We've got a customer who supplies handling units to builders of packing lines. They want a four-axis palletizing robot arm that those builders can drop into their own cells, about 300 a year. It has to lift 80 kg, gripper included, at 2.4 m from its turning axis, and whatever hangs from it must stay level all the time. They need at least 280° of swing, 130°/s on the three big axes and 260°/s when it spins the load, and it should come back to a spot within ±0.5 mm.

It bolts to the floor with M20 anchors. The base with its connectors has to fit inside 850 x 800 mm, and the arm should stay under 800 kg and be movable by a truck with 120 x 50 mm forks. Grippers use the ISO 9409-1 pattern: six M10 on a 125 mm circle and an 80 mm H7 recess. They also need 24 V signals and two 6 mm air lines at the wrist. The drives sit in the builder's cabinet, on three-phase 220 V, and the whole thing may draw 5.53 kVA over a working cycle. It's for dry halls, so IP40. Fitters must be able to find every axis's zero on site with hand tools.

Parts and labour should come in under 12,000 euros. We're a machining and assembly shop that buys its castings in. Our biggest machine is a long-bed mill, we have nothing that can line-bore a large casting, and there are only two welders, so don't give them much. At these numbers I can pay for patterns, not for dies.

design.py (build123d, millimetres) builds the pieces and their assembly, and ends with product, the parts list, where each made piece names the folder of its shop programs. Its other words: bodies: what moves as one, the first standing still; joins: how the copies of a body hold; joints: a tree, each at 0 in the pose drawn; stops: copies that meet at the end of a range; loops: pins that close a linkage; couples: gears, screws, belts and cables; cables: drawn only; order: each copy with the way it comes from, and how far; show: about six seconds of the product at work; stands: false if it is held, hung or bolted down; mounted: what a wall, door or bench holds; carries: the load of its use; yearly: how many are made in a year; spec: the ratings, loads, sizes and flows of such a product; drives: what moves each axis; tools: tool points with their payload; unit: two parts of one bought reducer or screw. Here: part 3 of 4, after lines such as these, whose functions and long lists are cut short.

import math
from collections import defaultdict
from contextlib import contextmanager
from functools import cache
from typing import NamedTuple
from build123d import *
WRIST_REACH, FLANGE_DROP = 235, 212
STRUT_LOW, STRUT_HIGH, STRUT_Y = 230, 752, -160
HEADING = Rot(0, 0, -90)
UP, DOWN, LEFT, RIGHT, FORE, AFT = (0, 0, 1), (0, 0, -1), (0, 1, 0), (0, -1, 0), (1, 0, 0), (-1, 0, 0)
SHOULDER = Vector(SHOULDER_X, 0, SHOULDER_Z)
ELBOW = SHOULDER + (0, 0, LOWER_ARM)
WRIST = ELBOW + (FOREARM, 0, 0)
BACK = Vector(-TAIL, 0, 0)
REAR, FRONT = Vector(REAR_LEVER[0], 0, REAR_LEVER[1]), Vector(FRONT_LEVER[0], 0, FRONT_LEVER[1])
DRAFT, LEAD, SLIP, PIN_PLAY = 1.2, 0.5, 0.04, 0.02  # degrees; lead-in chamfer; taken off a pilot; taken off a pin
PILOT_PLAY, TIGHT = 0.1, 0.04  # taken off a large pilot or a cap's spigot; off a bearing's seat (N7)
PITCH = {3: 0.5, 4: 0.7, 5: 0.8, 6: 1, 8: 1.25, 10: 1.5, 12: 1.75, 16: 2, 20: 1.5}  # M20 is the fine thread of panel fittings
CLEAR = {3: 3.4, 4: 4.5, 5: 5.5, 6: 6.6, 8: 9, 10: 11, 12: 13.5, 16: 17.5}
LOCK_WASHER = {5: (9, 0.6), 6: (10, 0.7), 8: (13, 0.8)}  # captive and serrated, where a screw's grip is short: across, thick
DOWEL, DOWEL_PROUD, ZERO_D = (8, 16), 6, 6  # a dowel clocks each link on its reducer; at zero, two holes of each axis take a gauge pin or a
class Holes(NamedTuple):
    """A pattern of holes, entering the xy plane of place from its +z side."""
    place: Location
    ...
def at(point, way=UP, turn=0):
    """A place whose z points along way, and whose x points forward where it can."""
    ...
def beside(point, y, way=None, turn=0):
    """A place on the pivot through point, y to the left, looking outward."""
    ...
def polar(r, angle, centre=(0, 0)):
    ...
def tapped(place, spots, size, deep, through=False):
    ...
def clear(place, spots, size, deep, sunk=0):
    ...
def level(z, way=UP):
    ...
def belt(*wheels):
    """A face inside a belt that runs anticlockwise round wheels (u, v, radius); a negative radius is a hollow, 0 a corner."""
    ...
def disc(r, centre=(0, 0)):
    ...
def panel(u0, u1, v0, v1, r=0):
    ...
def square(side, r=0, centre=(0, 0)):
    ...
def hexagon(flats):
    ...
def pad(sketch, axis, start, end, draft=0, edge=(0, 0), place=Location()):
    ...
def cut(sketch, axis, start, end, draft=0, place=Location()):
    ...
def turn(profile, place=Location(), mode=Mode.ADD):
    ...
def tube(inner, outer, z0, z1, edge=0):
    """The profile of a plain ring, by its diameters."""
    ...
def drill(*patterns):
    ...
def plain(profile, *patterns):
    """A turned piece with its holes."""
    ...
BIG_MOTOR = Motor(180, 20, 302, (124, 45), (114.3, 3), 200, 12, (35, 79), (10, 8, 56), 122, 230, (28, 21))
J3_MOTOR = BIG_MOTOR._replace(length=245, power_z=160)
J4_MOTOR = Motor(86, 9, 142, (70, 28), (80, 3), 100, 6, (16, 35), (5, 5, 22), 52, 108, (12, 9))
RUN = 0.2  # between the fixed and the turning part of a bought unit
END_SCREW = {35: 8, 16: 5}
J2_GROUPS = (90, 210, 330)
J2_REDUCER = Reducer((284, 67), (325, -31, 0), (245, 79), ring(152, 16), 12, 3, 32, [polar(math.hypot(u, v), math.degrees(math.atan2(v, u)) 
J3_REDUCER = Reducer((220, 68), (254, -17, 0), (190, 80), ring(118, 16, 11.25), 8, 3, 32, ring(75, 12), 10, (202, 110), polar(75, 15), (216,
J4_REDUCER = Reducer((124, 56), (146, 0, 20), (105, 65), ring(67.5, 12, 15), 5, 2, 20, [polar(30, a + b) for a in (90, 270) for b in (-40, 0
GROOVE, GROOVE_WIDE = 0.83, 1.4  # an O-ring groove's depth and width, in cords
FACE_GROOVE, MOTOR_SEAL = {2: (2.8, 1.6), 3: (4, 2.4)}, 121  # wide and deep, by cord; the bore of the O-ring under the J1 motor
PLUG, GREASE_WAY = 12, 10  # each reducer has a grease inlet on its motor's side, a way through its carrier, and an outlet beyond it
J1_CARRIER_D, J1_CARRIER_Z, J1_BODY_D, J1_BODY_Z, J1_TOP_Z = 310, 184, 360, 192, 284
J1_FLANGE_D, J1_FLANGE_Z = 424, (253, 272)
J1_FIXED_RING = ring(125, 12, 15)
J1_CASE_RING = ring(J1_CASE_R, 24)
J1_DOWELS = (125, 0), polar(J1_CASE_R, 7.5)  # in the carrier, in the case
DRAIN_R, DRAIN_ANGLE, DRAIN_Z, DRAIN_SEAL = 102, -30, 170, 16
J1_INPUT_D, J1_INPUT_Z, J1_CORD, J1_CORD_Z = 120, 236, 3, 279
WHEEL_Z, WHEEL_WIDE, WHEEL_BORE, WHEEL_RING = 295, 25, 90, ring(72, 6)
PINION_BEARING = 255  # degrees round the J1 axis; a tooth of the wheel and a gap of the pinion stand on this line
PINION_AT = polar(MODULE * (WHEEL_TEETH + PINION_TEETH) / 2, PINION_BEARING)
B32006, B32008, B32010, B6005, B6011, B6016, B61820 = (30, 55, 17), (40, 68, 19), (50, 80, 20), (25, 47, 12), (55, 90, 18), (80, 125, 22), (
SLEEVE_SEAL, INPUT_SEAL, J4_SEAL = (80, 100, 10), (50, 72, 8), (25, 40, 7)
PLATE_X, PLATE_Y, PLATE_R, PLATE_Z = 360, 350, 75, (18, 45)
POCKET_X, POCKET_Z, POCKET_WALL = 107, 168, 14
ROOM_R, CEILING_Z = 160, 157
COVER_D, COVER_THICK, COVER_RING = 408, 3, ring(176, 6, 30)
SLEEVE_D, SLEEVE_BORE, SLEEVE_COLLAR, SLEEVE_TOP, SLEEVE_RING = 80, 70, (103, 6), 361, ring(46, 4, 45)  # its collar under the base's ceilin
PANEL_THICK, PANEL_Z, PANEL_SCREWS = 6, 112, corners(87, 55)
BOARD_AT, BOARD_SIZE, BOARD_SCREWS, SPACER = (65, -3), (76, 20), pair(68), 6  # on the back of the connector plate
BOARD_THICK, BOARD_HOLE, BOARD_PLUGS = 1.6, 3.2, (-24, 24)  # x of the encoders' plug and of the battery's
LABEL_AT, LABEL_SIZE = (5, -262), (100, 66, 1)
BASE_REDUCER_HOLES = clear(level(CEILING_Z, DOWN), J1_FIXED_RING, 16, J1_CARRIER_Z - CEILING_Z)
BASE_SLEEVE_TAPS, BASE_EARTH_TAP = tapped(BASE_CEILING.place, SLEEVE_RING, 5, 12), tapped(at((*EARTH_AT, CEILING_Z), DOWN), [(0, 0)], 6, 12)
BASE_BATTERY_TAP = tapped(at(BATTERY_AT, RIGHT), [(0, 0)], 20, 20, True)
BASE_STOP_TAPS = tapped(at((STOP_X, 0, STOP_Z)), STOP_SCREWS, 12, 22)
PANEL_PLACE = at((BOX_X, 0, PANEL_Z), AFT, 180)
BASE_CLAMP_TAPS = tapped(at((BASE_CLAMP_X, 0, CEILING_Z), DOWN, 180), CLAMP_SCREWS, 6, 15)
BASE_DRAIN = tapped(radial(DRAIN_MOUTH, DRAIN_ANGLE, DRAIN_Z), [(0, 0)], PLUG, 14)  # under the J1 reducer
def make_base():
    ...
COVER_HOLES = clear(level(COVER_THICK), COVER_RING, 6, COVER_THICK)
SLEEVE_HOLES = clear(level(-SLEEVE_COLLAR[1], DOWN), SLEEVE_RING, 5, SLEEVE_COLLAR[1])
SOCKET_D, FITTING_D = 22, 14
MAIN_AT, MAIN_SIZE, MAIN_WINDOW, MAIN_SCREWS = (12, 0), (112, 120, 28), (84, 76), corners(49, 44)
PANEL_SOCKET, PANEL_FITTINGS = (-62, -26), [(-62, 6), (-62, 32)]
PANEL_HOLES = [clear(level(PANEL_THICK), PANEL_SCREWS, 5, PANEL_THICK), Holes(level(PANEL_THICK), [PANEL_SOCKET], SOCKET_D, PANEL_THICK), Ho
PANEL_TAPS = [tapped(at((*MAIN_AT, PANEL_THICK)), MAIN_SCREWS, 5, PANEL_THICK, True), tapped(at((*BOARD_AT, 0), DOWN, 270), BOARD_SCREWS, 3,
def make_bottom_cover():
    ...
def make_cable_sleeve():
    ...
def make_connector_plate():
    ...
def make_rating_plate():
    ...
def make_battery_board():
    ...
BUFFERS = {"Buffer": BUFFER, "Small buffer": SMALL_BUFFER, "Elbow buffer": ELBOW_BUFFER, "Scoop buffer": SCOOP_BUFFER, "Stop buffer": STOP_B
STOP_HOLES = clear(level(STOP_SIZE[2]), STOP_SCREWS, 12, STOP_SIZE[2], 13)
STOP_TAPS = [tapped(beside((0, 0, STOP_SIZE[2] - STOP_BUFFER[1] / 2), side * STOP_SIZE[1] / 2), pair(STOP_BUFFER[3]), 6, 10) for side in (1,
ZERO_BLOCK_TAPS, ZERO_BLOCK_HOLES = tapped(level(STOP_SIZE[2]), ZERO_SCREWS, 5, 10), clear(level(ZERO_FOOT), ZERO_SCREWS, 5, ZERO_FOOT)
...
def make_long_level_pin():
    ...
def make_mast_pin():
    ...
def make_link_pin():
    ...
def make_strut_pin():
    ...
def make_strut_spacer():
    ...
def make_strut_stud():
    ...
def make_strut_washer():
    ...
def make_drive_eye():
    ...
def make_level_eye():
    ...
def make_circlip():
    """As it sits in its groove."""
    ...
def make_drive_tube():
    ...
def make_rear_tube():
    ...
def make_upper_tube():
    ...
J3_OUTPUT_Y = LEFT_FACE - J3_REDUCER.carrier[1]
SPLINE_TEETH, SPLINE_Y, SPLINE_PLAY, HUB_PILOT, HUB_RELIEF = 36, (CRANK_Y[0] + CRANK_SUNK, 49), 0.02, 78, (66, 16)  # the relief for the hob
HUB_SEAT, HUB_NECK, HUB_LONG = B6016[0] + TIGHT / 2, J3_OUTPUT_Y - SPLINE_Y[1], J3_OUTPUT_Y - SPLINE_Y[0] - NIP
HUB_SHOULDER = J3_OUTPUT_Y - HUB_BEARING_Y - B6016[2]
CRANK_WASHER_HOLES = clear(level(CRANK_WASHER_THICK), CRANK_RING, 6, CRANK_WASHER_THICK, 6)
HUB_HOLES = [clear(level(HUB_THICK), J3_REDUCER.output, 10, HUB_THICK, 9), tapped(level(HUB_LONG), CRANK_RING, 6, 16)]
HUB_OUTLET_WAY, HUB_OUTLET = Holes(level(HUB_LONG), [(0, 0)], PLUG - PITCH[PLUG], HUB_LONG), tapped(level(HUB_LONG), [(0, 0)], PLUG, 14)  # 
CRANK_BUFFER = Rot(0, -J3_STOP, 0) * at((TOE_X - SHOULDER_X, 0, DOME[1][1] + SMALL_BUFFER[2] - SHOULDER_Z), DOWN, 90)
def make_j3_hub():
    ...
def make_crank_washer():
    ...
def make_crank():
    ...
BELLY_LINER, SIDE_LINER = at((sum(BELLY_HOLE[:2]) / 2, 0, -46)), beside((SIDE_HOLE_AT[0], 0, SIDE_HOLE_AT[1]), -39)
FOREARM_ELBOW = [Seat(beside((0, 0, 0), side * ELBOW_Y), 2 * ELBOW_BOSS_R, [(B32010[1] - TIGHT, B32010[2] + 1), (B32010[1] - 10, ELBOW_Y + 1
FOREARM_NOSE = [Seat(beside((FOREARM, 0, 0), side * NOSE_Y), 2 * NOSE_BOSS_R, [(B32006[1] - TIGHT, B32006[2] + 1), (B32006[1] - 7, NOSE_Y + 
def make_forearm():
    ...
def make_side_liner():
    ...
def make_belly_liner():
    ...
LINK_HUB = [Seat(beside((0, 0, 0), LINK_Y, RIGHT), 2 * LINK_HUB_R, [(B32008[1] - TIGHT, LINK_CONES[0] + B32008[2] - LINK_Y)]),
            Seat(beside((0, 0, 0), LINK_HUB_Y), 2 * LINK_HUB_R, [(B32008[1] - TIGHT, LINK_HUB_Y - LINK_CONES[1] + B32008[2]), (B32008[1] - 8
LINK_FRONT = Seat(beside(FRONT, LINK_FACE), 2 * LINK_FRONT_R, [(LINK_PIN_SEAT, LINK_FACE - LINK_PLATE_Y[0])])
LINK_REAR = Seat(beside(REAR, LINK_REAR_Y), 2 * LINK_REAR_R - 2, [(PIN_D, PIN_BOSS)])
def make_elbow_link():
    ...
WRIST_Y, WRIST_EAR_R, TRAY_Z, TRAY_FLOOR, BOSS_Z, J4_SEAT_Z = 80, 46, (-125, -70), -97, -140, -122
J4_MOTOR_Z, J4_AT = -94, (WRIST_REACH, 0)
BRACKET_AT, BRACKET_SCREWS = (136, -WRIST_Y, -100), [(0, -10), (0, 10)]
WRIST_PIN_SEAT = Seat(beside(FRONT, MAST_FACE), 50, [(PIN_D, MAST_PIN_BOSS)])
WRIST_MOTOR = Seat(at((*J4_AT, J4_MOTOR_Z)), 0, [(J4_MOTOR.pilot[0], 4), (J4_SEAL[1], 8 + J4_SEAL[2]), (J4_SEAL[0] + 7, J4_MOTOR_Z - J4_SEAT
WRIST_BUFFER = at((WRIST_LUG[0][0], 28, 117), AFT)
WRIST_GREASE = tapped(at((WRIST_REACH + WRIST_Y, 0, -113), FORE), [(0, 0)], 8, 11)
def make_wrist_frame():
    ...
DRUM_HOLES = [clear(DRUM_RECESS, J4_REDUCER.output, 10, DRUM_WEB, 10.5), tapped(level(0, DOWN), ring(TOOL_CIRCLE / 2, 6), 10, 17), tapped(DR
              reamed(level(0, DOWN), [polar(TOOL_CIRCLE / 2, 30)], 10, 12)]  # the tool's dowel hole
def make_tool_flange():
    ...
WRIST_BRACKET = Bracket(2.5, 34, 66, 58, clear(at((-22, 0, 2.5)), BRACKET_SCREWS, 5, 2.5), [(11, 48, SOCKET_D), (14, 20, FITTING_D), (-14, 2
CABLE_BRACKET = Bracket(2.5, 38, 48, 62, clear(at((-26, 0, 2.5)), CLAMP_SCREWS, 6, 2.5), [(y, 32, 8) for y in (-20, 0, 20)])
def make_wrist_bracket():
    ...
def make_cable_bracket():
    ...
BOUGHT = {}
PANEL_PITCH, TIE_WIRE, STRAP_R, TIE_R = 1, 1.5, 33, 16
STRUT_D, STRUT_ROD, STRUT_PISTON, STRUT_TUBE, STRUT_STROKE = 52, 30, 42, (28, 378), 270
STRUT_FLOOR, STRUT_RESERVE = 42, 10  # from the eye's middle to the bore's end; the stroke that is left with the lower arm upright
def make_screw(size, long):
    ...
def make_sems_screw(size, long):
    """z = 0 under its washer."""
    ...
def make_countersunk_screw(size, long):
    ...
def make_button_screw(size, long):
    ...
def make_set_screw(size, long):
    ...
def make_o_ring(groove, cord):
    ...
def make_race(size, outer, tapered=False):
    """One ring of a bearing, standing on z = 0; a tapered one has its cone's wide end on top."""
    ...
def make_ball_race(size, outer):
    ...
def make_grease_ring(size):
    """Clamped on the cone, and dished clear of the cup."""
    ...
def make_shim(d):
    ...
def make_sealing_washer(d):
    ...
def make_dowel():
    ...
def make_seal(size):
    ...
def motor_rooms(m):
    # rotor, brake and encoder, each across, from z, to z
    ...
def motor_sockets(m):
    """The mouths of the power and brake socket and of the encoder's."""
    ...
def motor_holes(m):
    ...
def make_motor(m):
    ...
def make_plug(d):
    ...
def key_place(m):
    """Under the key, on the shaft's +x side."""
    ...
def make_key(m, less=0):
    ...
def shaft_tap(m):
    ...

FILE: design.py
def make_rotor(m):
    (across, z0, z1), _, encoder = motor_rooms(m)
    with BuildPart() as rotor:
        turn(tube(0, m.shaft[0], -m.shaft[1], encoder[2] - 2, LEAD))
        turn(tube(0, across - 2, z0 + RUN, z1 - RUN))
        add(make_key(m, TIGHT / 2).moved(key_place(m)), mode=Mode.SUBTRACT)
        drill(shaft_tap(m))
    return rotor.part


def make_motor_unit(m, k):
    """The brake (1) or the encoder (2) in the motor's rear."""
    return plain(tube(m.shaft[0] + 2 * RUN, *motor_rooms(m)[k]))


def input_steps(m, r, back):
    """The input gear as (across, end), down from the motor's face; back is where the reducer begins."""
    return [((INPUT_SEAL if m.frame > 100 else J4_SEAL)[0], m.shaft[1] + 4), (r.pinion, back + 25)]


def input_hole(m, r, back):
    size, long = END_SCREW[m.shaft[0]], input_steps(m, r, back)[1][1]
    return clear(level(-long, DOWN), [(0, 0)], size, long - m.shaft[1], long - m.shaft[1] - (14 if size > 5 else 6))


def make_input_gear(m, r, back):
    (hub, step), (pinion, long) = input_steps(m, r, back)
    with BuildPart() as gear_:
        turn([(m.shaft[0] / 2, -HUB_GAP, LEAD), (hub / 2, -HUB_GAP, LEAD), (hub / 2, -step, 1), (pinion / 2, -step), (pinion / 2, -long, 1), (0, -long), (0, -m.shaft[1]), (m.shaft[0] / 2, -m.shaft[1])])
        cut(panel(0, m.shaft[0] / 2 + 0.4 * m.key[1] + 0.2, -m.key[0] / 2, m.key[0] / 2), "z", -HUB_GAP, 2 - m.shaft[1])
        drill(input_hole(m, r, back))
    return gear_.part


def carrier_profile(r, play=0):
    radius, z0, z1 = (r.carrier[0] - PILOT_PLAY) / 2 + play, r.flange[1], r.body[1]
    return [(0, z0), (radius, z0), (radius, z0 + 24 - play), (radius + 5, z0 + 24 - play), (radius + 5, z1 - 10 + play), (radius, z1 - 10 + play), (radius, r.carrier[1], LEAD), (0, r.carrier[1])]


def case_holes(r):
    """From behind at the shoulder; at the wrist from the front, sunk."""
    _, z0, z1 = r.flange
    return clear(level(z1), r.circle, r.screw, z1, 6)._replace(sink=(9, 6)) if z1 else clear(level(z0, DOWN), r.circle, r.screw, -z0)


def groove(across, cord):
    return round(across - 2 * GROOVE * cord)


def seal_faces(r):
    """The case's back and the output face, each looking out."""
    return level(r.flange[1] - r.collar[1], DOWN), level(r.carrier[1])


def in_groove(face, cord):
    return face * Pos(0, 0, -FACE_GROOVE[cord][1] / 2)


def make_reducer_case(r):
    across, z0, z1 = r.flange
    with BuildPart() as case:
        turn(tube(0, r.body[0] - PILOT_PLAY, 0, r.body[1], 1))
        turn(tube(0, across - PILOT_PLAY, z0, z1, LEAD))
        if r.collar[1]:
            turn(tube(r.carrier[0] + 2 * RUN, r.collar[0], z0 - r.collar[1], z0))
        turn(face_groove(r.seals[0], r.cord), seal_faces(r)[0], Mode.SUBTRACT)
        turn(carrier_profile(r, RUN), mode=Mode.SUBTRACT)
        drill(case_holes(r))
    return case.part


def output_taps(r):
    return tapped(level(r.carrier[1]), r.output, r.output_screw, 24)


def make_reducer_carrier(m, r, back):
    with BuildPart() as carrier:
        turn(carrier_profile(r))
        for across, end in input_steps(m, r, back):
            if end + 1 > back:
                turn(tube(0, across + 2 * RUN, r.flange[1], r.flange[1] + end + 1 - back), mode=Mode.SUBTRACT)
        turn(face_groove(r.seals[1], r.cord), seal_faces(r)[1], Mode.SUBTRACT)
        drill(output_taps(r), Holes(level(r.carrier[1]), [(0, 0)], GREASE_WAY, r.carrier[1] - r.flange[1]), Holes(level(r.carrier[1]), [r.dowel], DOWEL[0], DOWEL[1] - DOWEL_PROUD))
    return carrier.part


J1_CASE_TAPS = tapped(level(J1_FLANGE_Z[1]), J1_CASE_RING, 12, J1_FLANGE_Z[1] - J1_FLANGE_Z[0], True)
J1_CARRIER_TAPS = tapped(level(J1_CARRIER_Z, DOWN), J1_FIXED_RING, 16, 28)
SLEEVE_CORD_Z, SLEEVE_CORD_BORE = J1_CARRIER_Z + 10, SLEEVE_D - 1
J1_DRAIN = at((*polar(DRAIN_R, DRAIN_ANGLE), J1_CARRIER_Z), DOWN)
J1_INPUT_TAPS = tapped(level(WHEEL_Z), WHEEL_RING, 8, 15, True)


def j1_carrier_profile(play=0):
    radius = (J1_CARRIER_D - PILOT_PLAY) / 2 + play
    return [(SLEEVE_D / 2 + 2, J1_CARRIER_Z), (radius, J1_CARRIER_Z, LEAD), (radius, 210 - play), (radius + 8, 210 - play), (radius + 8, 262 + play), (radius, 262 + play), (radius, 277), (SLEEVE_D / 2 + 2, 277)]


def j1_input_profile(play=0):
    radius, inner = J1_INPUT_D / 2 + play, SLEEVE_D / 2 + 2 - 5 * play
    return [(inner, J1_INPUT_Z - play), (radius + 6, J1_INPUT_Z - play), (radius + 6, 255 + play), (radius, 255 + play), (radius, WHEEL_Z - 15), (85, WHEEL_Z - 15), (85, WHEEL_Z),
            ((WHEEL_BORE - SLIP) / 2, WHEEL_Z), ((WHEEL_BORE - SLIP) / 2, WHEEL_Z + 6, LEAD), (inner, WHEEL_Z + 6)]


def make_j1_case():
    with BuildPart() as case:
        turn(tube(J1_CARRIER_D + 2 * RUN, J1_BODY_D - PILOT_PLAY, J1_BODY_Z, J1_TOP_Z, 1))
        turn(tube(J1_BODY_D - 10, J1_FLANGE_D, *J1_FLANGE_Z, 1))
        turn(tube(groove(J1_BODY_D, J1_CORD), J1_BODY_D, -GROOVE_WIDE * J1_CORD / 2, GROOVE_WIDE * J1_CORD / 2), level(J1_CORD_Z), Mode.SUBTRACT)
        turn(j1_carrier_profile(RUN), mode=Mode.SUBTRACT)
        drill(J1_CASE_TAPS, Holes(level(J1_FLANGE_Z[1]), [J1_DOWELS[1]], DOWEL[0], DOWEL[1] - DOWEL_PROUD))
    return case.part


def make_j1_carrier():
    with BuildPart() as carrier:
        turn(j1_carrier_profile())
        turn(tube(SLEEVE_D, SLEEVE_D + 10, J1_CARRIER_Z, SLEEVE_CORD_Z + 10))
        turn(tube(0, SLEEVE_CORD_BORE + 2 * J1_CORD, -GROOVE_WIDE * J1_CORD / 2, GROOVE_WIDE * J1_CORD / 2), level(SLEEVE_CORD_Z), Mode.SUBTRACT)
        turn(j1_input_profile(RUN), mode=Mode.SUBTRACT)
        turn(face_groove(DRAIN_SEAL, 2), J1_DRAIN, Mode.SUBTRACT)
        drill(J1_CARRIER_TAPS, Holes(J1_DRAIN, [(0, 0)], GREASE_WAY, J1_TOP_Z - J1_CARRIER_Z), Holes(level(J1_CARRIER_Z, DOWN), [J1_DOWELS[0]], DOWEL[0], DOWEL[1] - DOWEL_PROUD))
    return carrier.part


def strut_eye(r):
    turn(tube(PIN_D, 2 * r, 0.1 - STRUT_EYE / 2, STRUT_EYE / 2 - 0.1, 3))


def make_strut_tube():
    down, (top, end) = at((0, 0, 0), RIGHT), STRUT_TUBE
    with BuildPart() as strut:
        strut_eye(25)
        turn([(0, 16), (9, 16), (9, top), (STRUT_D / 2, top, 3), (STRUT_D / 2, end, 2), (STRUT_ROD / 2 + 0.05, end), (STRUT_ROD / 2 + 0.05, STRUT_FLOOR + 20 + STRUT_STROKE), (STRUT_PISTON / 2 + 0.05, STRUT_FLOOR + 20 + STRUT_STROKE),
              (STRUT_PISTON / 2 + 0.05, STRUT_FLOOR), (0, STRUT_FLOOR)], down)
    return strut.part


def make_strut_rod():
    up, end = at((0, 0, 0), LEFT), STRUT_HIGH - STRUT_LOW - STRUT_FLOOR - STRUT_RESERVE
    with BuildPart() as strut:
        strut_eye(26)
        turn([(0, 18), (10, 18), (10, 27), (17, 34), (17, 88), (STRUT_ROD / 2, 88), (STRUT_ROD / 2, end - 20), (STRUT_PISTON / 2, end - 20), (STRUT_PISTON / 2, end), (0, end)], up)
        pad(hexagon(36), "z", 88, 102, place=up)
    return strut.part


MAIN_FLANGE, MAIN_NOTCH = 4.5, 6  # its screws stand in the open corners of its lid
MAIN_HOLES = clear(level(MAIN_FLANGE), MAIN_SCREWS, 5, MAIN_FLANGE)
BATTERY_LONG, BATTERY_THREAD = 62, 16
SEALING_WASHER = {5: 7.5, 8: 12}


def make_main_connector():
    """The housing of the power and signal inserts, under its hinged lid."""
    with BuildPart() as connector:
        pad(panel(-MAIN_SIZE[0] / 2, MAIN_SIZE[0] / 2, -MAIN_SIZE[1] / 2, MAIN_SIZE[1] / 2, 4), "z", 0, MAIN_SIZE[2], edge=(0, 2))
        pad(panel(1 - MAIN_WINDOW[0] / 2, MAIN_WINDOW[0] / 2 - 1, 1 - MAIN_WINDOW[1] / 2, MAIN_WINDOW[1] / 2 - 1, 4), "z", 0, -14)
        for x, y in MAIN_SCREWS:
            cut(square(4 * MAIN_NOTCH, 3, (x + math.copysign(MAIN_NOTCH, x), y + math.copysign(MAIN_NOTCH, y))), "z", MAIN_FLANGE, MAIN_SIZE[2])
        drill(MAIN_HOLES)
    return connector.part


def make_bulkhead(d, high):
    """A socket or an air fitting, for a hole of d."""
    with BuildPart() as fitting:
        turn([(d / 2 - 4, -14), (d / 2, -14, LEAD), (d / 2, 0), (d / 2 + 1, 0), (d / 2 + 1, high, 1), (d / 2 - 3, high), (d / 2 - 3, 4), (d / 2 - 4, 4)])
        pad(hexagon(d + 4).cut(disc(d / 2)), "z", 0, 5)
    return fitting.part


def make_bulkhead_nut(d):
    with BuildPart() as nut:
        pad(hexagon(d + 4).cut(disc(d / 2)), "z", 0, 4)
    return nut.part


def make_earth_lug():
    with BuildPart() as lug:
        pad(belt((0, 0, 6), (-16, 0, 3)).cut(disc(3.2)), "z", 0, 1)
    return lug.part


def make_battery():
    r = BASE_BATTERY_TAP.d / 2
    with BuildPart() as battery:
        turn([(0, -BATTERY_LONG), (r - 1, -BATTERY_LONG, 1), (r - 1, -BATTERY_THREAD), (r, -BATTERY_THREAD), (r, 0), (r + 3, 0), (r + 3, 3, 1), (0, 3)])
        cut(panel(-8, 8, -1, 1), "z", 3, 1)
    return battery.part


# ---------------------------------------------------------------- where everything goes, in the order of assembly
# Plain socket screws are class 12.9 and go in with thread locker, grease plugs with thread sealant; neither is listed as a join
PLACES, BODIES, MOTORS, JOINS, STEPS = defaultdict(list), defaultdict(list), {}, [], [[]]


def world(point):
    return [round(v, 4) for v in (HEADING * Pos(*point)).position]


def fit(name, body, *places):
    """Places copies of a piece on a body, and gives their names."""
    first = len(PLACES[name])
    PLACES[name] += [HEADING * place for place in places]
    names = [f"{name}-{k + 1}" for k in range(first, len(PLACES[name]))]
    BODIES[body] += names
    return names


def outward(place):
    return Plane(place).z_dir


def put(names, way=None, travel=0, **more):
    STEPS[-1].append({"put": names, **({"from": world(way), "travel": travel} if way else {}), **more})
    return names


def mount(name, body, place, travel=60, way=None):
    return put(fit(name, body, place), way or outward(place), travel)[0]


@contextmanager
def bench(name, way=None, travel=0, **more):
    """What is built aside, and then put on as one."""
    STEPS.append([])
    yield
    steps = STEPS.pop()
    STEPS[-1].append({"group": name, "steps": steps})
    put(["@" + name], way, travel, **more)


def screws(size, long, body, place, holes, lift=0, aside=None, wet=False, button=False, sems=False):
    """A screw in each of the holes of the piece at place; lift raises the heads from their mouths; aside is the way out of a fork; wet holes reach the grease, and are sealed; sems screws carry a lock washer."""
    if wet:
        put(fit(f"Sealing washer M{size}", body, *(place * holes.place * Pos(*spot, -holes.sink[1]) for spot in holes.spots)), outward(place * holes.place), holes.sink[1] + 5)
        lift = 1
    kind, standard = ("Countersunk screw", "ISO10642") if holes.kind == "countersink" else ("Button screw", "ISO7380") if button else ("Screw", "ISO4762")
    name = f"{kind} M{size}x{long}"
    if sems:
        name = f"Sems screw M{size}x{long}"
        BOUGHT[name] = {"bought": f"socket cap screw M{size}x{long} 10.9 zinc flake, with captive serrated lock washer", "finish": "zinc steel", "material": "steel",
                        "threads": [{"male": True, "d": size, "pitch": PITCH[size], "from": [0, 0, 0], "to": [0, 0, LOCK_WASHER[size][1] - long]}]}
    else:
        BOUGHT[name] = {"bought": f"{standard} M{size}x{long}", "finish": "zinc steel"}
    names, way = fit(name, body, *(place * holes.place * Pos(*spot, lift - holes.sink[1]) for spot in holes.spots)), outward(place * holes.place)
    return put(names, path=[world(way * (long + 14)), world(aside)]) if aside else put(names, way, long + 2)


def set_screws(size, long, body, place, holes, lift=0):
    name = f"Set screw M{size}x{long}"
    BOUGHT[name] = {"bought": f"ISO4026 M{size}x{long}", "finish": "zinc steel"}
    return put(fit(name, body, *(place * holes.place * Pos(*spot, lift) for spot in holes.spots)), outward(place * holes.place), long + 2)


def bearing(name, inner_body, outer_body, place, seat=None, travel=30):
    inner, outer = fit(f"{name} inner ring", inner_body, place) + fit(f"{name} outer ring", outer_body, place)
    put([inner, outer], outward(place), travel)
    JOINS.extend([[outer, seat, "press"]] if seat else [])
    return inner, outer


def grease_rings(name, body, point, half):
    """Slid down the two gaps of a fork onto the cones, whose faces lie half from the middle, just before the pin goes through."""
    for y in (-half, half):
        put(fit(f"{name} grease ring", body, beside(point, y)), path=[world((0, math.copysign(2, y), 0)), world((0, 0, 150))])


def o_ring(name, body, place):
    put(fit(name, body, place), in_place="opened")


def buffer(name, body, place):
    mount(name, body, place, 22)
    screws(6, 16, body, place, buffer_holes(BUFFERS[name]), button=True)


def dowel(body, face, spot, holder):
    JOINS.append([mount("Dowel", body, face * Pos(*spot, DOWEL_PROUD - DOWEL[1]), DOWEL[1]), holder, "press"])


def output_face(axis, body, place, r):
    """The dowel and the O-ring that go between a reducer and its link."""
    dowel(body, place * seal_faces(r)[1], r.dowel, f"{axis} reducer carrier-1")
    o_ring(f"{axis} output O-ring", body, place * in_groove(seal_faces(r)[1], r.cord))


def cable_bracket(body, taps, sunk=False):
    """A bracket with its tie: the harness crosses its edge, or runs along a wall that is sunk into an opening."""
    b = CABLE_BRACKET
    holes = b.screws._replace(place=b.screws.place * level(-b.thick, DOWN)) if sunk else b.screws
    place = taps.place * Pos(0, 0, b.thick) * holes.place.inverse()
    bracket = mount("Cable bracket", body, place, 60, outward(taps.place))
    screws(6, 16, body, place, holes, sems=True)
    (y0, z, _), (y1, _, _) = b.wall_holes[1:]
    tie = Pos(math.sqrt(TIE_R ** 2 - (y1 - y0) ** 2 / 4) - b.thick / 2, (y0 + y1) / 2, z) if sunk else Pos(-b.thick / 2, y0, z + STRAP_R) * Rot(0, 0, 55) * Rot(90, 0, 0)
    JOINS.append([put(fit("Cable tie" if sunk else "Cable strap", body, place * tie), in_place="tied")[0], bracket, "linked"])
    return place


def bulkhead(name, body, place, thick):
    mount(name, body, place, 30)
    mount(name + " nut", body, place * Pos(0, 0, -thick - 4), 14, -outward(place))


def motor(axis, kind, m, body, place):
    """A servo motor with its key, on the bench."""
    parts = fit(f"{kind} motor", body, place) + fit(f"{kind} motor rotor", f"{axis} rotor", place) + fit(f"{kind} motor brake", body, place) + fit(f"{kind} motor encoder", body, place)
    MOTORS[axis] = put(parts)[:2]
    key = mount("Small key" if m is J4_MOTOR else "Key", f"{axis} rotor", place * key_place(m), 20)
    JOINS.append([key, parts[1], "press"])
    for socket, plug in zip(motor_sockets(m), ("Small plug", "Small encoder plug") if m is J4_MOTOR else ("Motor plug", "Encoder plug")):
        JOINS.append([mount(plug, body, place * socket, 25), parts[0], "press"])  # its coupling ring screws on


def geared_motor(axis, kind, m, r, back, body, place):
    with bench(f"{axis} motor", outward(place), back + 40):
        motor(axis, kind, m, body, place)
        mount(f"{axis} reducer input gear", f"{axis} rotor", place, m.shaft[1] + 10, -outward(place))
        screws(END_SCREW[m.shaft[0]], 30 if m.frame > 100 else 16, f"{axis} rotor", place, input_hole(m, r, back), wet=True)
    screws(m.screw, 35 if m.frame > 100 else 20, body, place, motor_holes(m))


def motor_plate_on(axis, plate, place, reducer_place, long):
    o_ring(f"{axis} O-ring", "turntable", reducer_place * in_groove(seal_faces(plate.reducer)[0], plate.reducer.cord))
    mount(f"{axis} motor plate", "turntable", place)
    screws(plate.screw, long, "turntable", place, plate_work(plate)[2])
    set_screws(PLUG, 10, "turntable", place, plate_work(plate)[4])
    JOINS.append([mount("Input seal", "turntable", place * Pos(0, 0, plate.motor_z - 10 - INPUT_SEAL[2]), 30), f"{axis} motor plate-1", "press"])


def capped_pin(pin, cap, c, body, point, face):
    grease_rings("Pivot", body, point, face - c.long - PACK)
    put(fit(pin, body, beside(point, 0, RIGHT)), RIGHT, 2 * face + 10)
    for y in (-face, face):
        mount("Pivot shim", body, beside(point, y) * Pos(0, 0, -c.long - SHIM), c.long + 10)
        mount(cap, body, beside(point, y), c.long + 10)
        screws(c.screw, 20, body, beside(point, y), cap_holes(c), sems=True)
        set_screws(6, 6, body, beside(point, y), cap_taps(c)[0])


def washer(body, place):
    mount("Pin washer", body, place, 30)
    screws(5, 12, body, place, WASHER_HOLES)


HOME = Location()
AT_SHOULDER, AT_ELBOW, AT_WRIST = Pos(SHOULDER), Pos(ELBOW), Pos(WRIST)
J1_MOTOR_PLACE = TABLE_MOTOR.place * Rot(0, 0, -90)
RIGHT_PLATE_PLACE, LEFT_PLATE_PLACE = TABLE_RIGHT.place * Pos(0, 0, PLATE_GAP), TABLE_LEFT.place * Rot(0, 0, LEFT_PLATE_TURN)
J2_MOTOR_PLACE, J3_MOTOR_PLACE = RIGHT_PLATE_PLACE * Pos(0, 0, RIGHT_PLATE.motor_z) * Rot(0, 0, 180), LEFT_PLATE_PLACE * Pos(0, 0, LEFT_PLATE.motor_z) * Rot(0, 0, 180)
J4_MOTOR_PLACE = AT_WRIST * WRIST_MOTOR.place * Rot(0, 0, 180)
J2_DRIVE = (BIG_MOTOR, J2_REDUCER, RIGHT_PLATE.motor_z + PLATE_GAP + RIGHT_SEAT - RIGHT_FACE + J2_REDUCER.flange[1])
J3_DRIVE = (J3_MOTOR, J3_REDUCER, LEFT_PLATE.motor_z + J3_REDUCER.flange[1])
J4_DRIVE = (J4_MOTOR, J4_REDUCER, J4_MOTOR_Z - J4_SEAT_Z)
MAIN_PLACE = PANEL_PLACE * Pos(*MAIN_AT, PANEL_THICK)
BRACKET_PLACE = AT_WRIST * at(BRACKET_AT, RIGHT) * Pos(22, 0, 0)
BRACKET_PORTS = [BRACKET_PLACE * at((0, y, z), FORE) for y, z, _ in WRIST_BRACKET.wall_holes]
PANEL_PORTS = [PANEL_PLACE * Pos(*spot, PANEL_THICK) for spot in (PANEL_SOCKET, *PANEL_FITTINGS)]

# base and J1
put(fit("Base", "base", HOME))
set_screws(PLUG, 10, "base", HOME, BASE_DRAIN)
stop_place = BASE_STOP_TAPS.place
mount("Stop block", "base", stop_place)
screws(12, 45, "base", stop_place, STOP_HOLES)
for taps in STOP_TAPS:
    buffer("Stop buffer", "base", stop_place * taps.place)
mount("Zero block", "base", stop_place * ZERO_BLOCK_TAPS.place, 30)
screws(5, 12, "base", stop_place * ZERO_BLOCK_TAPS.place, ZERO_BLOCK_HOLES)
with bench("J1 reducer", UP, 60):
    put(fit("J1 reducer carrier", "base", HOME) + fit("J1 reducer case", "turntable", HOME) + fit("J1 reducer input", "centre gear", Rot(0, 0, PINION_BEARING)))
    dowel("base", level(J1_CARRIER_Z, DOWN), J1_DOWELS[0], "J1 reducer carrier-1")
    o_ring("Drain O-ring", "base", in_groove(J1_DRAIN, 2))
    dowel("turntable", level(J1_FLANGE_Z[1]), J1_DOWELS[1], "J1 reducer case-1")
screws(16, 50, "base", HOME, BASE_REDUCER_HOLES)
o_ring("Sleeve O-ring", "base", level(SLEEVE_CORD_Z))
mount("Cable sleeve", "base", level(CEILING_Z), SLEEVE_TOP + 10, DOWN)
screws(5, 16, "base", level(CEILING_Z), SLEEVE_HOLES)
base_clamp = cable_bracket("base", BASE_CLAMP_TAPS)
board_place, battery_place = PANEL_PLACE * PANEL_TAPS[1].place, BASE_BATTERY_TAP.place
mount("Battery", "base", battery_place, BATTERY_LONG + 10)
mount("Earth lug", "base", BASE_EARTH_TAP.place, 170)
screws(6, 10, "base", HOME, BASE_EARTH_TAP, 1)
with bench("connector plate", AFT, 60):
    put(fit("Connector plate", "base", PANEL_PLACE))
    mount("Main connector", "base", MAIN_PLACE, 30)
    screws(5, 10, "base", MAIN_PLACE, MAIN_HOLES)
    put(fit("Spacer", "base", *(board_place * Pos(*spot) for spot in BOARD_SCREWS)), FORE, 20)
    mount("Battery board", "base", board_place * Pos(0, 0, SPACER), 30)
    screws(3, 12, "base", PANEL_PLACE, PANEL_TAPS[1], SPACER + BOARD_THICK)
    for name, port in zip(("Signal socket", "Air fitting", "Air fitting"), PANEL_PORTS):
        bulkhead(name, "base", port, PANEL_THICK)
screws(5, 16, "base", PANEL_PLACE, PANEL_HOLES[0])
cover_place = level(PLATE_Z[0] + COVER_THICK, DOWN)
mount("Bottom cover", "base", cover_place, 40)
screws(6, 16, "base", cover_place, COVER_HOLES, sems=True)

JOINS.append([mount("Rating plate", "base", at((*LABEL_AT, POCKET_Z)), 20), "Base-1", "glue"])
wheel_place = at((0, 0, WHEEL_Z), UP, PINION_BEARING)
with bench("centre gear", UP, 90):
    put(fit("Centre gear", "centre gear", wheel_place))
    JOINS.append([bearing("Gear bearing", "centre gear", "turntable", level(WHEEL_Z + WHEEL_SHOULDER))[0], "Centre gear-1", "press"])
screws(8, 30, "centre gear", wheel_place, WHEEL_HOLES)
o_ring("J1 O-ring", "turntable", level(J1_CORD_Z))
with bench("turntable", UP, 150):
    put(fit("Turntable", "turntable", HOME))
    mount("Stop peg", "turntable", TABLE_PEG.place, 30)
    screws(5, 16, "turntable", TABLE_PEG.place, PEG_HOLES)
screws(12, 50, "turntable", HOME, TABLE_CASE_HOLES)
JOINS.append([mount("Sleeve seal", "turntable", level(DOME_Z - SLEEVE_SEAL[2]), 30), "Turntable-1", "press"])
table_clamp = cable_bracket("turntable", TABLE_TOP_TAPS[1]._replace(place=TABLE_TOP_TAPS[1].place * Rot(0, 0, 180)))
for grease in TABLE_GREASE:
    set_screws(PLUG, 10, "turntable", HOME, grease)
for taps in TABLE_BUFFER_TAPS:
    buffer("Buffer", "turntable", taps.place)
guard_place = TABLE_BUFFER_TAPS[0].place * Pos(0, -13, -GUARD[1] / 2 - 1) * Rot(90, 0, 0)
JOINS.append([mount("Guard pad", "turntable", guard_place, 20), "Turntable-1", "glue"])

# shoulder
j2_place, j3_place = beside(SHOULDER, RIGHT_SEAT, LEFT), beside(SHOULDER, LEFT_FACE, RIGHT)
with bench("J2 reducer", RIGHT, 120):
    put(fit("J2 reducer case", "turntable", j2_place) + fit("J2 reducer carrier", "lower arm", j2_place))
    output_face("J2", "lower arm", j2_place, J2_REDUCER)
motor_plate_on("J2", RIGHT_PLATE, RIGHT_PLATE_PLACE, j2_place, 65)
with bench("lower arm", path=[world((0, 12, 0)), world((0, 0, 450))]):
    put(fit("Lower arm", "lower arm", AT_SHOULDER))
    arm_clamp = cable_bracket("lower arm", ARM_CLAMP_TAPS._replace(place=AT_SHOULDER * ARM_CLAMP_TAPS.place), True)
set_screws(PLUG, 10, "lower arm", AT_SHOULDER, ARM_OUTLET)
for angle in J2_GROUPS:
    lens_place = AT_SHOULDER * Rot(0, -angle, 0) * at((0, LENS_FLOOR, 0), LEFT)
    mount("Screw plate", "lower arm", lens_place, 30)
    screws(8, 50, "lower arm", lens_place, LENS_HOLES, aside=(400, 0, 0))
put(fit("Crank", "crank", AT_SHOULDER), path=[world((0, -10, 0)), world((-40, 0, 0)), world((-120, 0, 60)), world((-200, 0, 330))])
hub_place = beside(SHOULDER, J3_OUTPUT_Y, RIGHT)
with bench("J3 reducer", LEFT, 180):
    put(fit("J3 reducer case", "turntable", j3_place) + fit("J3 reducer carrier", "crank", j3_place))
    output_face("J3", "crank", j3_place, J3_REDUCER)
    mount("J3 hub", "crank", hub_place)
    screws(10, 35, "crank", hub_place, HUB_HOLES[0])
    set_screws(PLUG, 10, "crank", hub_place, HUB_OUTLET)
    JOINS.append([bearing("Hub bearing", "crank", "lower arm", hub_place * Pos(0, 0, HUB_SHOULDER), travel=HUB_LONG)[0], "J3 hub-1", "press"])
screws(8, 35, "turntable", j3_place, case_holes(J3_REDUCER))
washer_place = beside(SHOULDER, SPLINE_Y[0], RIGHT)
put(fit("Crank washer", "crank", washer_place), path=[world((0, -20, 0)), world((400, 0, 0))])
screws(6, 20, "crank", washer_place, CRANK_WASHER_HOLES, aside=(400, 0, 0))
buffer("Small buffer", "crank", AT_SHOULDER * CRANK_BUFFER)
motor_plate_on("J3", LEFT_PLATE, LEFT_PLATE_PLACE, j3_place, 45)
geared_motor("J2", "Large", *J2_DRIVE, "turntable", J2_MOTOR_PLACE)
geared_motor("J3", "J3", *J3_DRIVE, "turntable", J3_MOTOR_PLACE)
for name, place in zip(("Scoop buffer", "Elbow buffer"), ARM_BUFFERS):
    buffer(name, "lower arm", AT_SHOULDER * place)

# elbow and drive rod
with bench("forearm", UP, 200):
    put(fit("Forearm", "forearm", AT_ELBOW))
    for name, body, seats in (("Elbow bearing", "lower arm", FOREARM_ELBOW), ("Pivot bearing", "wrist", FOREARM_NOSE)):
        for seat in seats:
            bearing(name, body, "forearm", AT_ELBOW * seat.place * Pos(0, 0, -seat.steps[0][1]), "Forearm-1")
    for name, place, way in (("Side liner", SIDE_LINER, RIGHT), ("Belly liner", BELLY_LINER, DOWN)):
        JOINS.append([mount(name, "forearm", AT_ELBOW * place, 50, way), "Forearm-1", "glue"])
grease_rings("Elbow", "lower arm", ELBOW, ELBOW_Y - 1)
put(fit("Elbow pin", "lower arm", beside(ELBOW, 0, RIGHT)), RIGHT, 240)
for side in (-1, 1):
    mount("Elbow shim", "lower arm", beside(ELBOW, side * (ELBOW_Y - 1 + GREASE_RING)), 70)
mount("Elbow cap", "lower arm", beside(ELBOW, ELBOW_FACE[0]), 70)
screws(8, 30, "lower arm", beside(ELBOW, ELBOW_FACE[0]), cap_holes(ELBOW_CAP))
set_screws(6, 6, "lower arm", beside(ELBOW, ELBOW_FACE[0]), cap_taps(ELBOW_CAP)[0])
journal_place = beside(ELBOW, ELBOW_FACE[1])
mount("Elbow journal", "lower arm", journal_place, 50)
screws(8, 20, "lower arm", journal_place, JOURNAL_HOLES)
with bench("drive rod", AFT, 150):
    rod, = put(fit("Drive tube", "drive rod", Pos(SHOULDER + BACK + (0, 0, DRIVE_FOOT))))
    for point, way, angle in ((SHOULDER, DOWN, 90), (ELBOW, UP, -90)):
        JOINS.append([mount("Drive eye", "drive rod", beside(point + BACK, 0, RIGHT, angle), 30, way), rod, "weld"])  # MIG fillet all round, leg 4
    for eye, point, body in (("Drive eye-1", SHOULDER, "crank"), ("Drive eye-2", ELBOW, "forearm")):
        for side in (-1, 1):
            bearing("Pivot bearing", body, "drive rod", beside(point + BACK, side * (EYE_Y - B32006[2] - 1)), eye)
capped_pin("Rod pin", "Rod cap", ROD_CAP, "forearm", ELBOW + BACK, FORK_FACE)
capped_pin("Rod pin", "Rod cap", ROD_CAP, "crank", SHOULDER + BACK, FORK_FACE)
pinion_place = at((*PINION_AT, PINION_Z), UP, -90)
o_ring("Motor O-ring", "turntable", in_groove(TABLE_MOTOR.place, J1_CORD))
with bench("J1 motor", UP, 180):
    motor("J1", "Large", BIG_MOTOR, "turntable", J1_MOTOR_PLACE)
    with bench("J1 pinion", DOWN, 90):
        put(fit("J1 pinion", "J1 rotor", pinion_place))
        JOINS.append([bearing("Pinion bearing", "J1 rotor", "turntable", pinion_place * Pos(0, 0, PINION_SHOULDER), travel=PINION_LONG)[0], "J1 pinion-1", "press"])
    screws(8, 80, "J1 rotor", pinion_place, PINION_HOLE, wet=True)
screws(12, 35, "turntable", J1_MOTOR_PLACE, motor_holes(BIG_MOTOR))
mount("Link grease ring", "lower arm", beside(ELBOW, LINK_CONES[0], RIGHT), 60, LEFT)
with bench("elbow link", LEFT, 70):
    put(fit("Elbow link", "elbow link", AT_ELBOW))
    inner_cup, outer_cup = (AT_ELBOW * seat.place * Pos(0, 0, -seat.steps[0][1]) for seat in LINK_HUB)
    for cup in (inner_cup, outer_cup):
        bearing("Link bearing", "lower arm", "elbow link", cup, "Elbow link-1")
    mount("Long level pin", "elbow link", AT_ELBOW * LINK_REAR.place)
    washer("elbow link", AT_ELBOW * LINK_REAR.place * level(-PIN_BOSS, DOWN))
mount("Link shim", "lower arm", beside(ELBOW, LINK_CONES[1] - SHIM), 30)
mount("Link washer", "lower arm", beside(ELBOW, LINK_CONES[1]), 30)
screws(10, 25, "lower arm", beside(ELBOW, LINK_CONES[1]), LINK_WASHER_HOLE)
mount("Link cap", "elbow link", beside(ELBOW, LINK_HUB_Y), 30)
screws(6, 16, "elbow link", beside(ELBOW, LINK_HUB_Y), LINK_CAP_HOLES)
set_screws(6, 6, "elbow link", beside(ELBOW, LINK_HUB_Y), LINK_CAP_GREASE)

# wrist
j4_place, flange_place = AT_WRIST * at((*J4_AT, J4_SEAT_Z), DOWN), AT_WRIST * at((*J4_AT, -FLANGE_DROP))
with bench("wrist", FORE, 150):
    put(fit("Wrist frame", "wrist", AT_WRIST))
    with bench("J4 reducer", DOWN, 50):
        put(fit("J4 reducer case", "wrist", j4_place) + fit("J4 reducer carrier", "flange", j4_place))
        o_ring("J4 O-ring", "wrist", j4_place * in_groove(seal_faces(J4_REDUCER)[0], J4_REDUCER.cord))
        output_face("J4", "flange", j4_place, J4_REDUCER)
    screws(5, 25, "wrist", j4_place, case_holes(J4_REDUCER))
    mount("Tool flange", "flange", flange_place, 70, DOWN)
    screws(10, 30, "flange", flange_place, DRUM_HOLES[0])
    set_screws(PLUG, 10, "flange", flange_place, DRUM_HOLES[2])
    set_screws(8, 8, "wrist", AT_WRIST, WRIST_GREASE)
    mount("Mast pin", "wrist", AT_WRIST * WRIST_PIN_SEAT.place)
    washer("wrist", AT_WRIST * WRIST_PIN_SEAT.place * level(-MAST_PIN_BOSS, DOWN))
    JOINS.append([mount("J4 seal", "wrist", J4_MOTOR_PLACE * Pos(0, 0, -8 - J4_SEAL[2]), 30), "Wrist frame-1", "press"])
    geared_motor("J4", "J4", *J4_DRIVE, "wrist", J4_MOTOR_PLACE)
    buffer("Small buffer", "wrist", AT_WRIST * WRIST_BUFFER)
    mount("Wrist bracket", "wrist", BRACKET_PLACE, 30)
    screws(5, 12, "wrist", BRACKET_PLACE, WRIST_BRACKET.screws, sems=True)
    for name, port in zip(("Signal socket", "Air fitting", "Air fitting"), BRACKET_PORTS):
        bulkhead(name, "wrist", port, WRIST_BRACKET.thick)
capped_pin("Wrist pin", "Wrist cap", WRIST_CAP, "wrist", WRIST, WRIST_FACE)

# levelling rods; the eyes at the anchor and inside the link are open toward their pins' roots, where a circlip takes the place of a cap
mount("Level pin", "turntable", TABLE_ANCHOR.place)
washer("turntable", TABLE_ANCHOR.place * level(-PIN_BOSS, DOWN))
REAR_ROD_Y = LINK_REAR_Y + LONG_COLLAR - EYE_LIP + EYE_WIDE / 2


def levelling_rod(body, name, y, way, ends, **more):
    """Welded, fitted with its bearings and the first eye's circlip, and pushed on from the left. An end is its pivot, the body of its pin, and the side to which its eye is open."""
    eyes = [beside(point, y, facing, angle) * Pos(0, 0, -EYE_WIDE / 2) for point, _, facing, angle in ends]
    with bench(body, LEFT, 50, **more):
        rod, = put(fit(name, body, at(ends[0][0] + (0, y, 0), way) * Pos(0, 0, LEVEL_FOOT)))
        names = [mount("Level eye", body, place, 30, Vector(way) * k) for place, k in zip(eyes, (-1, 1))]
        JOINS.extend([eye, rod, "weld"] for eye in names)  # MIG butt weld all round, through the wall, with its toe ground
        for eye, place, end in zip(names, eyes, ends):
            for k in (0, 1):
                bearing("Eye bearing", end[1], body, place * Pos(0, 0, EYE_LIP + k * B6005[2]), eye)
        JOINS.append([mount("Circlip", body, eyes[0] * level(EYE_GROOVE_Z), 10), names[0], "snap"])
    return eyes


def close_eye(holder, pin, taps, body=None, eye=None):
    """A washer on the pin's end, and a cap on an eye that is open to that side."""
    washer(holder, pin * taps.place * Pos(0, 0, NIP))
    if eye:
        mount("Eye cap", body, eye * level(EYE_WIDE), 30)
        screws(5, 16, body, eye * level(EYE_WIDE), EYE_CAP_HOLES)


_, high_eye = levelling_rod("rear rod", "Rear tube", REAR_ROD_Y, UP, ((SHOULDER + REAR, "turntable", RIGHT, 90), (ELBOW + REAR, "elbow link", LEFT, 90)))
close_eye("turntable", TABLE_ANCHOR.place, level_pin_taps(SHORT_COLLAR)[0])
close_eye("elbow link", AT_ELBOW * LINK_REAR.place, level_pin_taps(LONG_COLLAR)[0], "rear rod", high_eye)
_, front_eye = levelling_rod("upper rod", "Upper tube", UPPER_ROD_Y, FORE, ((ELBOW + FRONT, "elbow link", LEFT, 0), (WRIST + FRONT, "wrist", LEFT, 180)), turn={"at": world(WRIST + FRONT), "axis": world(LEFT), "angle": 6})
mount("Link pin", "elbow link", AT_ELBOW * LINK_FRONT.place)
screws(6, 20, "elbow link", AT_ELBOW * LINK_FRONT.place, LINK_PIN_HOLES)
close_eye("elbow link", AT_ELBOW * LINK_FRONT.place, LINK_PIN_TAPS)
close_eye("wrist", AT_WRIST * WRIST_PIN_SEAT.place, level_pin_taps(SHORT_COLLAR)[0], "upper rod", front_eye)

# strut
STRUT_FOOT, STRUT_HEAD = SHOULDER + (0, STRUT_Y, STRUT_LOW), SHOULDER + (0, STRUT_Y, STRUT_HIGH)
stud_place = AT_SHOULDER * ARM_STRUT.place
mount("Strut stud", "lower arm", stud_place, 70)
put(fit("Strut tube", "strut tube", at(STRUT_HEAD, RIGHT)) + fit("Strut rod", "strut rod", at(STRUT_FOOT, RIGHT)), RIGHT, 80, turn={"at": world(STRUT_HEAD), "axis": world(RIGHT), "angle": 35})
mount("Strut spacer", "turntable", beside(SHOULDER + (0, 0, STRUT_LOW), EAR_Y[1], LEFT), 60, FORE)
mount("Strut pin", "turntable", TABLE_EAR.place, 90)
screws(4, 12, "turntable", TABLE_EAR.place, STRUT_PIN_HOLES)
washer("turntable", TABLE_EAR.place * STRUT_PIN_TAPS.place)
mount("Strut washer", "lower arm", stud_place * Pos(0, 0, STUD_END), 30)
screws(12, 90, "lower arm", stud_place, Holes(level(STUD_END + 4), [(0, 0)], CLEAR[12], STUD_END))


def copies(name, piece):
    return [piece.moved(place) for place in PLACES[name]]


if __name__ == "__main__":
    assembly = Compound(children=[
        *copies("Base", make_base()),  # Base
        *copies("J1 reducer carrier", make_j1_carrier()),  # J1 reducer carrier
        *copies("J1 reducer case", make_j1_case()),  # J1 reducer case
        *copies("J1 reducer input", plain(j1_input_profile(), J1_INPUT_TAPS)),  # J1 reducer input
        *copies("Sleeve O-ring", make_o_ring(SLEEVE_CORD_BORE, J1_CORD)),  # Sleeve O-ring
        *copies("Drain O-ring", make_o_ring(DRAIN_SEAL, 2)),  # Drain O-ring
        *copies("Cable sleeve", make_cable_sleeve()),  # Cable sleeve
        *copies("Battery", make_battery()),  # Battery
        *copies("Earth lug", make_earth_lug()),  # Earth lug
        *copies("Connector plate", make_connector_plate()),  # Connector plate
        *copies("Main connector", make_main_connector()),  # Main connector
        *copies("Spacer", plain(tube(3.2, 6, 0, SPACER))),  # Spacer
        *copies("Battery board", make_battery_board()),  # Battery board
        *copies("Signal socket", make_bulkhead(SOCKET_D, 16)),  # Signal socket
        *copies("Signal socket nut", make_bulkhead_nut(SOCKET_D)),  # Signal socket nut
        *copies("Air fitting", make_bulkhead(FITTING_D, 18)),  # Air fitting
        *copies("Air fitting nut", make_bulkhead_nut(FITTING_D)),  # Air fitting nut
        *copies("Bottom cover", make_bottom_cover()),  # Bottom cover
        *copies("Rating plate", make_rating_plate()),  # Rating plate
        *copies("Stop block", make_stop_block()),  # Stop block
        *copies("Stop buffer", make_stop_buffer()),  # Stop buffer
        *copies("Zero block", make_zero_block()),  # Zero block
        *copies("Elbow buffer", make_elbow_buffer()),  # Elbow buffer
        *copies("Scoop buffer", make_scoop_buffer()),  # Scoop buffer
        *copies("Small buffer", make_small_buffer()),  # Small buffer
        *copies("Centre gear", make_centre_gear()),  # Centre gear
        *copies("Gear bearing inner ring", make_ball_race(B61820, False)),  # Gear bearing inner ring
        *copies("Gear bearing outer ring", make_ball_race(B61820, True)),  # Gear bearing outer ring
        *copies("J1 O-ring", make_o_ring(groove(J1_BODY_D, J1_CORD), J1_CORD)),  # J1 O-ring
        *copies("Turntable", make_turntable()),  # Turntable
        *copies("Stop peg", make_stop_peg()),  # Stop peg
        *copies("Sleeve seal", make_seal(SLEEVE_SEAL)),  # Sleeve seal
        *copies("Cable bracket", make_cable_bracket()),  # Cable bracket
        *copies("Cable strap", make_o_ring(2 * STRAP_R - TIE_WIRE, TIE_WIRE)),  # Cable strap
        *copies("Cable tie", make_o_ring(2 * TIE_R - TIE_WIRE, TIE_WIRE)),  # Cable tie
        *copies("Buffer", make_buffer()),  # Buffer
        *copies("Guard pad", make_guard_pad()),  # Guard pad
        *copies("J2 reducer case", make_reducer_case(J2_REDUCER)),  # J2 reducer case
        *copies("J2 reducer carrier", make_reducer_carrier(*J2_DRIVE)),  # J2 reducer carrier
        *copies("J2 O-ring", make_o_ring(J2_REDUCER.seals[0], J2_REDUCER.cord)),  # J2 O-ring
        *copies("J2 output O-ring", make_o_ring(J2_REDUCER.seals[1], J2_REDUCER.cord)),  # J2 output O-ring
        *copies("J2 motor plate", make_j2_motor_plate()),  # J2 motor plate
        *copies("Input seal", make_seal(INPUT_SEAL)),  # Input seal
        *copies("Lower arm", make_lower_arm()),  # Lower arm
        *copies("Hub bearing inner ring", make_ball_race(B6016, False)),  # Hub bearing inner ring
        *copies("Hub bearing outer ring", make_ball_race(B6016, True)),  # Hub bearing outer ring
        *copies("Screw plate", make_screw_plate()),  # Screw plate
        *copies("Crank", make_crank()),  # Crank
        *copies("J3 reducer case", make_reducer_case(J3_REDUCER)),  # J3 reducer case
        *copies("J3 reducer carrier", make_reducer_carrier(*J3_DRIVE)),  # J3 reducer carrier
        *copies("J3 hub", make_j3_hub()),  # J3 hub
        *copies("Crank washer", make_crank_washer()),  # Crank washer
        *copies("Sealing washer M8", make_sealing_washer(8)),  # Sealing washer M8
        *copies("Dowel", make_dowel()),  # Dowel
        *copies("J3 O-ring", make_o_ring(J3_REDUCER.seals[0], J3_REDUCER.cord)),  # J3 O-ring
        *copies("J3 output O-ring", make_o_ring(J3_REDUCER.seals[1], J3_REDUCER.cord)),  # J3 output O-ring
        *copies("J3 motor plate", make_j3_motor_plate()),  # J3 motor plate
        *copies("Large motor", make_motor(BIG_MOTOR)),  # Large motor
        *copies("Large motor rotor", make_rotor(BIG_MOTOR)),  # Large motor rotor
        *copies("Large motor brake", make_motor_unit(BIG_MOTOR, 1)),  # Large motor brake
        *copies("Large motor encoder", make_motor_unit(BIG_MOTOR, 2)),  # Large motor encoder
        *copies("Key", make_key(BIG_MOTOR)),  # Key
        *copies("Motor plug", make_plug(BIG_MOTOR.plugs[0])),  # Motor plug
        *copies("Encoder plug", make_plug(BIG_MOTOR.plugs[1])),  # Encoder plug
        *copies("J2 reducer input gear", make_input_gear(*J2_DRIVE)),  # J2 reducer input gear
        *copies("J3 motor", make_motor(J3_MOTOR)),  # J3 motor
        *copies("J3 motor rotor", make_rotor(J3_MOTOR)),  # J3 motor rotor
        *copies("J3 motor brake", make_motor_unit(J3_MOTOR, 1)),  # J3 motor brake
        *copies("J3 motor encoder", make_motor_unit(J3_MOTOR, 2)),  # J3 motor encoder
        *copies("J3 reducer input gear", make_input_gear(*J3_DRIVE)),  # J3 reducer input gear

        *copies("Forearm", make_forearm()),  # Forearm
        *copies("Elbow bearing inner ring", make_race(B32010, False, True)),  # Elbow bearing inner ring
        *copies("Elbow bearing outer ring", make_race(B32010, True, True)),  # Elbow bearing outer ring
        *copies("Elbow grease ring", make_grease_ring(B32010)),  # Elbow grease ring
        *copies("Pivot bearing inner ring", make_race(B32006, False, True)),  # Pivot bearing inner ring
        *copies("Pivot bearing outer ring", make_race(B32006, True, True)),  # Pivot bearing outer ring
        *copies("Pivot grease ring", make_grease_ring(B32006)),  # Pivot grease ring
        *copies("Side liner", make_side_liner()),  # Side liner
        *copies("Belly liner", make_belly_liner()),  # Belly liner
        *copies("Elbow pin", make_elbow_pin()),  # Elbow pin
        *copies("Elbow shim", make_shim(B32010[0])),  # Elbow shim
        *copies("Elbow cap", make_elbow_cap()),  # Elbow cap
        *copies("Elbow journal", make_elbow_journal()),  # Elbow journal
        *copies("Drive tube", make_drive_tube()),  # Drive tube
        *copies("Drive eye", make_drive_eye()),  # Drive eye
        *copies("Rod pin", make_rod_pin()),  # Rod pin
        *copies("Pivot shim", make_shim(B32006[0])),  # Pivot shim
        *copies("Rod cap", make_rod_cap()),  # Rod cap
        *copies("Motor O-ring", make_o_ring(MOTOR_SEAL, J1_CORD)),  # Motor O-ring
        *copies("J1 pinion", make_j1_pinion()),  # J1 pinion
        *copies("Pinion bearing inner ring", make_ball_race(B6011, False)),  # Pinion bearing inner ring
        *copies("Pinion bearing outer ring", make_ball_race(B6011, True)),  # Pinion bearing outer ring
        *copies("Elbow link", make_elbow_link()),  # Elbow link
        *copies("Link bearing inner ring", make_race(B32008, False, True)),  # Link bearing inner ring
        *copies("Link bearing outer ring", make_race(B32008, True, True)),  # Link bearing outer ring
        *copies("Link grease ring", make_grease_ring(B32008)),  # Link grease ring
        *copies("Level pin", make_level_pin()),  # Level pin
        *copies("Pin washer", make_pin_washer()),  # Pin washer
        *copies("Long level pin", make_long_level_pin()),  # Long level pin
        *copies("Mast pin", make_mast_pin()),  # Mast pin
        *copies("Link pin", make_link_pin()),  # Link pin
        *copies("Link shim", make_shim(10)),  # Link shim
        *copies("Link washer", make_link_washer()),  # Link washer
        *copies("Link cap", make_link_cap()),  # Link cap
        *copies("Wrist frame", make_wrist_frame()),  # Wrist frame
        *copies("J4 reducer case", make_reducer_case(J4_REDUCER)),  # J4 reducer case
        *copies("J4 reducer carrier", make_reducer_carrier(*J4_DRIVE)),  # J4 reducer carrier
        *copies("J4 O-ring", make_o_ring(J4_REDUCER.seals[0], J4_REDUCER.cord)),  # J4 O-ring
        *copies("J4 output O-ring", make_o_ring(J4_REDUCER.seals[1], J4_REDUCER.cord)),  # J4 output O-ring
        *copies("Sealing washer M5", make_sealing_washer(5)),  # Sealing washer M5
        *copies("Tool flange", make_tool_flange()),  # Tool flange
        *copies("J4 seal", make_seal(J4_SEAL)),  # J4 seal
        *copies("J4 motor", make_motor(J4_MOTOR)),  # J4 motor
        *copies("J4 motor rotor", make_rotor(J4_MOTOR)),  # J4 motor rotor
        *copies("J4 motor brake", make_motor_unit(J4_MOTOR, 1)),  # J4 motor brake
        *copies("J4 motor encoder", make_motor_unit(J4_MOTOR, 2)),  # J4 motor encoder
        *copies("Small key", make_key(J4_MOTOR)),  # Small key
        *copies("Small plug", make_plug(J4_MOTOR.plugs[0])),  # Small plug
        *copies("Small encoder plug", make_plug(J4_MOTOR.plugs[1])),  # Small encoder plug
        *copies("J4 reducer input gear", make_input_gear(*J4_DRIVE)),  # J4 reducer input gear
        *copies("Wrist bracket", make_wrist_bracket()),  # Wrist bracket
        *copies("Wrist pin", make_wrist_pin()),  # Wrist pin
        *copies("Wrist cap", make_wrist_cap()),  # Wrist cap
        *copies("Rear tube", make_rear_tube()),  # Rear tube
        *copies("Level eye", make_level_eye()),  # Level eye
        *copies("Eye bearing inner ring", make_race(B6005, False)),  # Eye bearing inner ring
        *copies("Eye bearing outer ring", make_race(B6005, True)),  # Eye bearing outer ring
        *copies("Circlip", make_circlip()),  # Circlip
        *copies("Eye cap", make_eye_cap()),  # Eye cap
        *copies("Upper tube", make_upper_tube()),  # Upper tube
        *copies("Strut stud", make_strut_stud()),  # Strut stud
        *copies("Strut tube", make_strut_tube()),  # Strut tube
        *copies("Strut rod", make_strut_rod()),  # Strut rod
        *copies("Strut spacer", make_strut_spacer()),  # Strut spacer
        *copies("Strut pin", make_strut_pin()),  # Strut pin
        *copies("Strut washer", make_strut_washer()),  # Strut washer
        *copies("Countersunk screw M5x16", make_countersunk_screw(5, 16)),  # Countersunk screw M5x16
        *copies("Countersunk screw M8x20", make_countersunk_screw(8, 20)),  # Countersunk screw M8x20
        *copies("Countersunk screw M10x25", make_countersunk_screw(10, 25)),  # Countersunk screw M10x25
        *copies("Button screw M6x16", make_button_screw(6, 16)),  # Button screw M6x16
        *copies("Screw M3x12", make_screw(3, 12)),  # Screw M3x12
        *copies("Screw M4x12", make_screw(4, 12)),  # Screw M4x12
        *copies("Screw M5x10", make_screw(5, 10)),  # Screw M5x10
        *copies("Screw M5x12", make_screw(5, 12)),  # Screw M5x12
        *copies("Screw M5x16", make_screw(5, 16)),  # Screw M5x16
        *copies("Screw M5x25", make_screw(5, 25)),  # Screw M5x25
        *copies("Screw M6x10", make_screw(6, 10)),  # Screw M6x10
        *copies("Screw M6x16", make_screw(6, 16)),  # Screw M6x16
        *copies("Screw M6x20", make_screw(6, 20)),  # Screw M6x20
        *copies("Screw M8x30", make_screw(8, 30)),  # Screw M8x30
        *copies("Screw M8x35", make_screw(8, 35)),  # Screw M8x35
        *copies("Screw M8x45", make_screw(8, 45)),  # Screw M8x45
        *copies("Screw M8x50", make_screw(8, 50)),  # Screw M8x50
        *copies("Screw M8x80", make_screw(8, 80)),  # Screw M8x80
        *copies("Screw M10x30", make_screw(10, 30)),  # Screw M10x30
        *copies("Screw M10x35", make_screw(10, 35)),  # Screw M10x35
        *copies("Screw M12x35", make_screw(12, 35)),  # Screw M12x35
        *copies("Screw M12x45", make_screw(12, 45)),  # Screw M12x45
        *copies("Screw M12x50", make_screw(12, 50)),  # Screw M12x50
        *copies("Screw M12x65", make_screw(12, 65)),  # Screw M12x65
        *copies("Screw M12x90", make_screw(12, 90)),  # Screw M12x90
        *copies("Screw M16x50", make_screw(16, 50)),  # Screw M16x50
        *copies("Sems screw M5x12", make_sems_screw(5, 12)),  # Sems screw M5x12
        *copies("Sems screw M6x16", make_sems_screw(6, 16)),  # Sems screw M6x16
        *copies("Sems screw M8x20", make_sems_screw(8, 20)),  # Sems screw M8x20
        *copies("Set screw M6x6", make_set_screw(6, 6)),  # Set screw M6x6
        *copies("Set screw M8x8", make_set_screw(8, 8)),  # Set screw M8x8
        *copies("Set screw M12x10", make_set_screw(12, 10)),  # Set screw M12x10
    ])
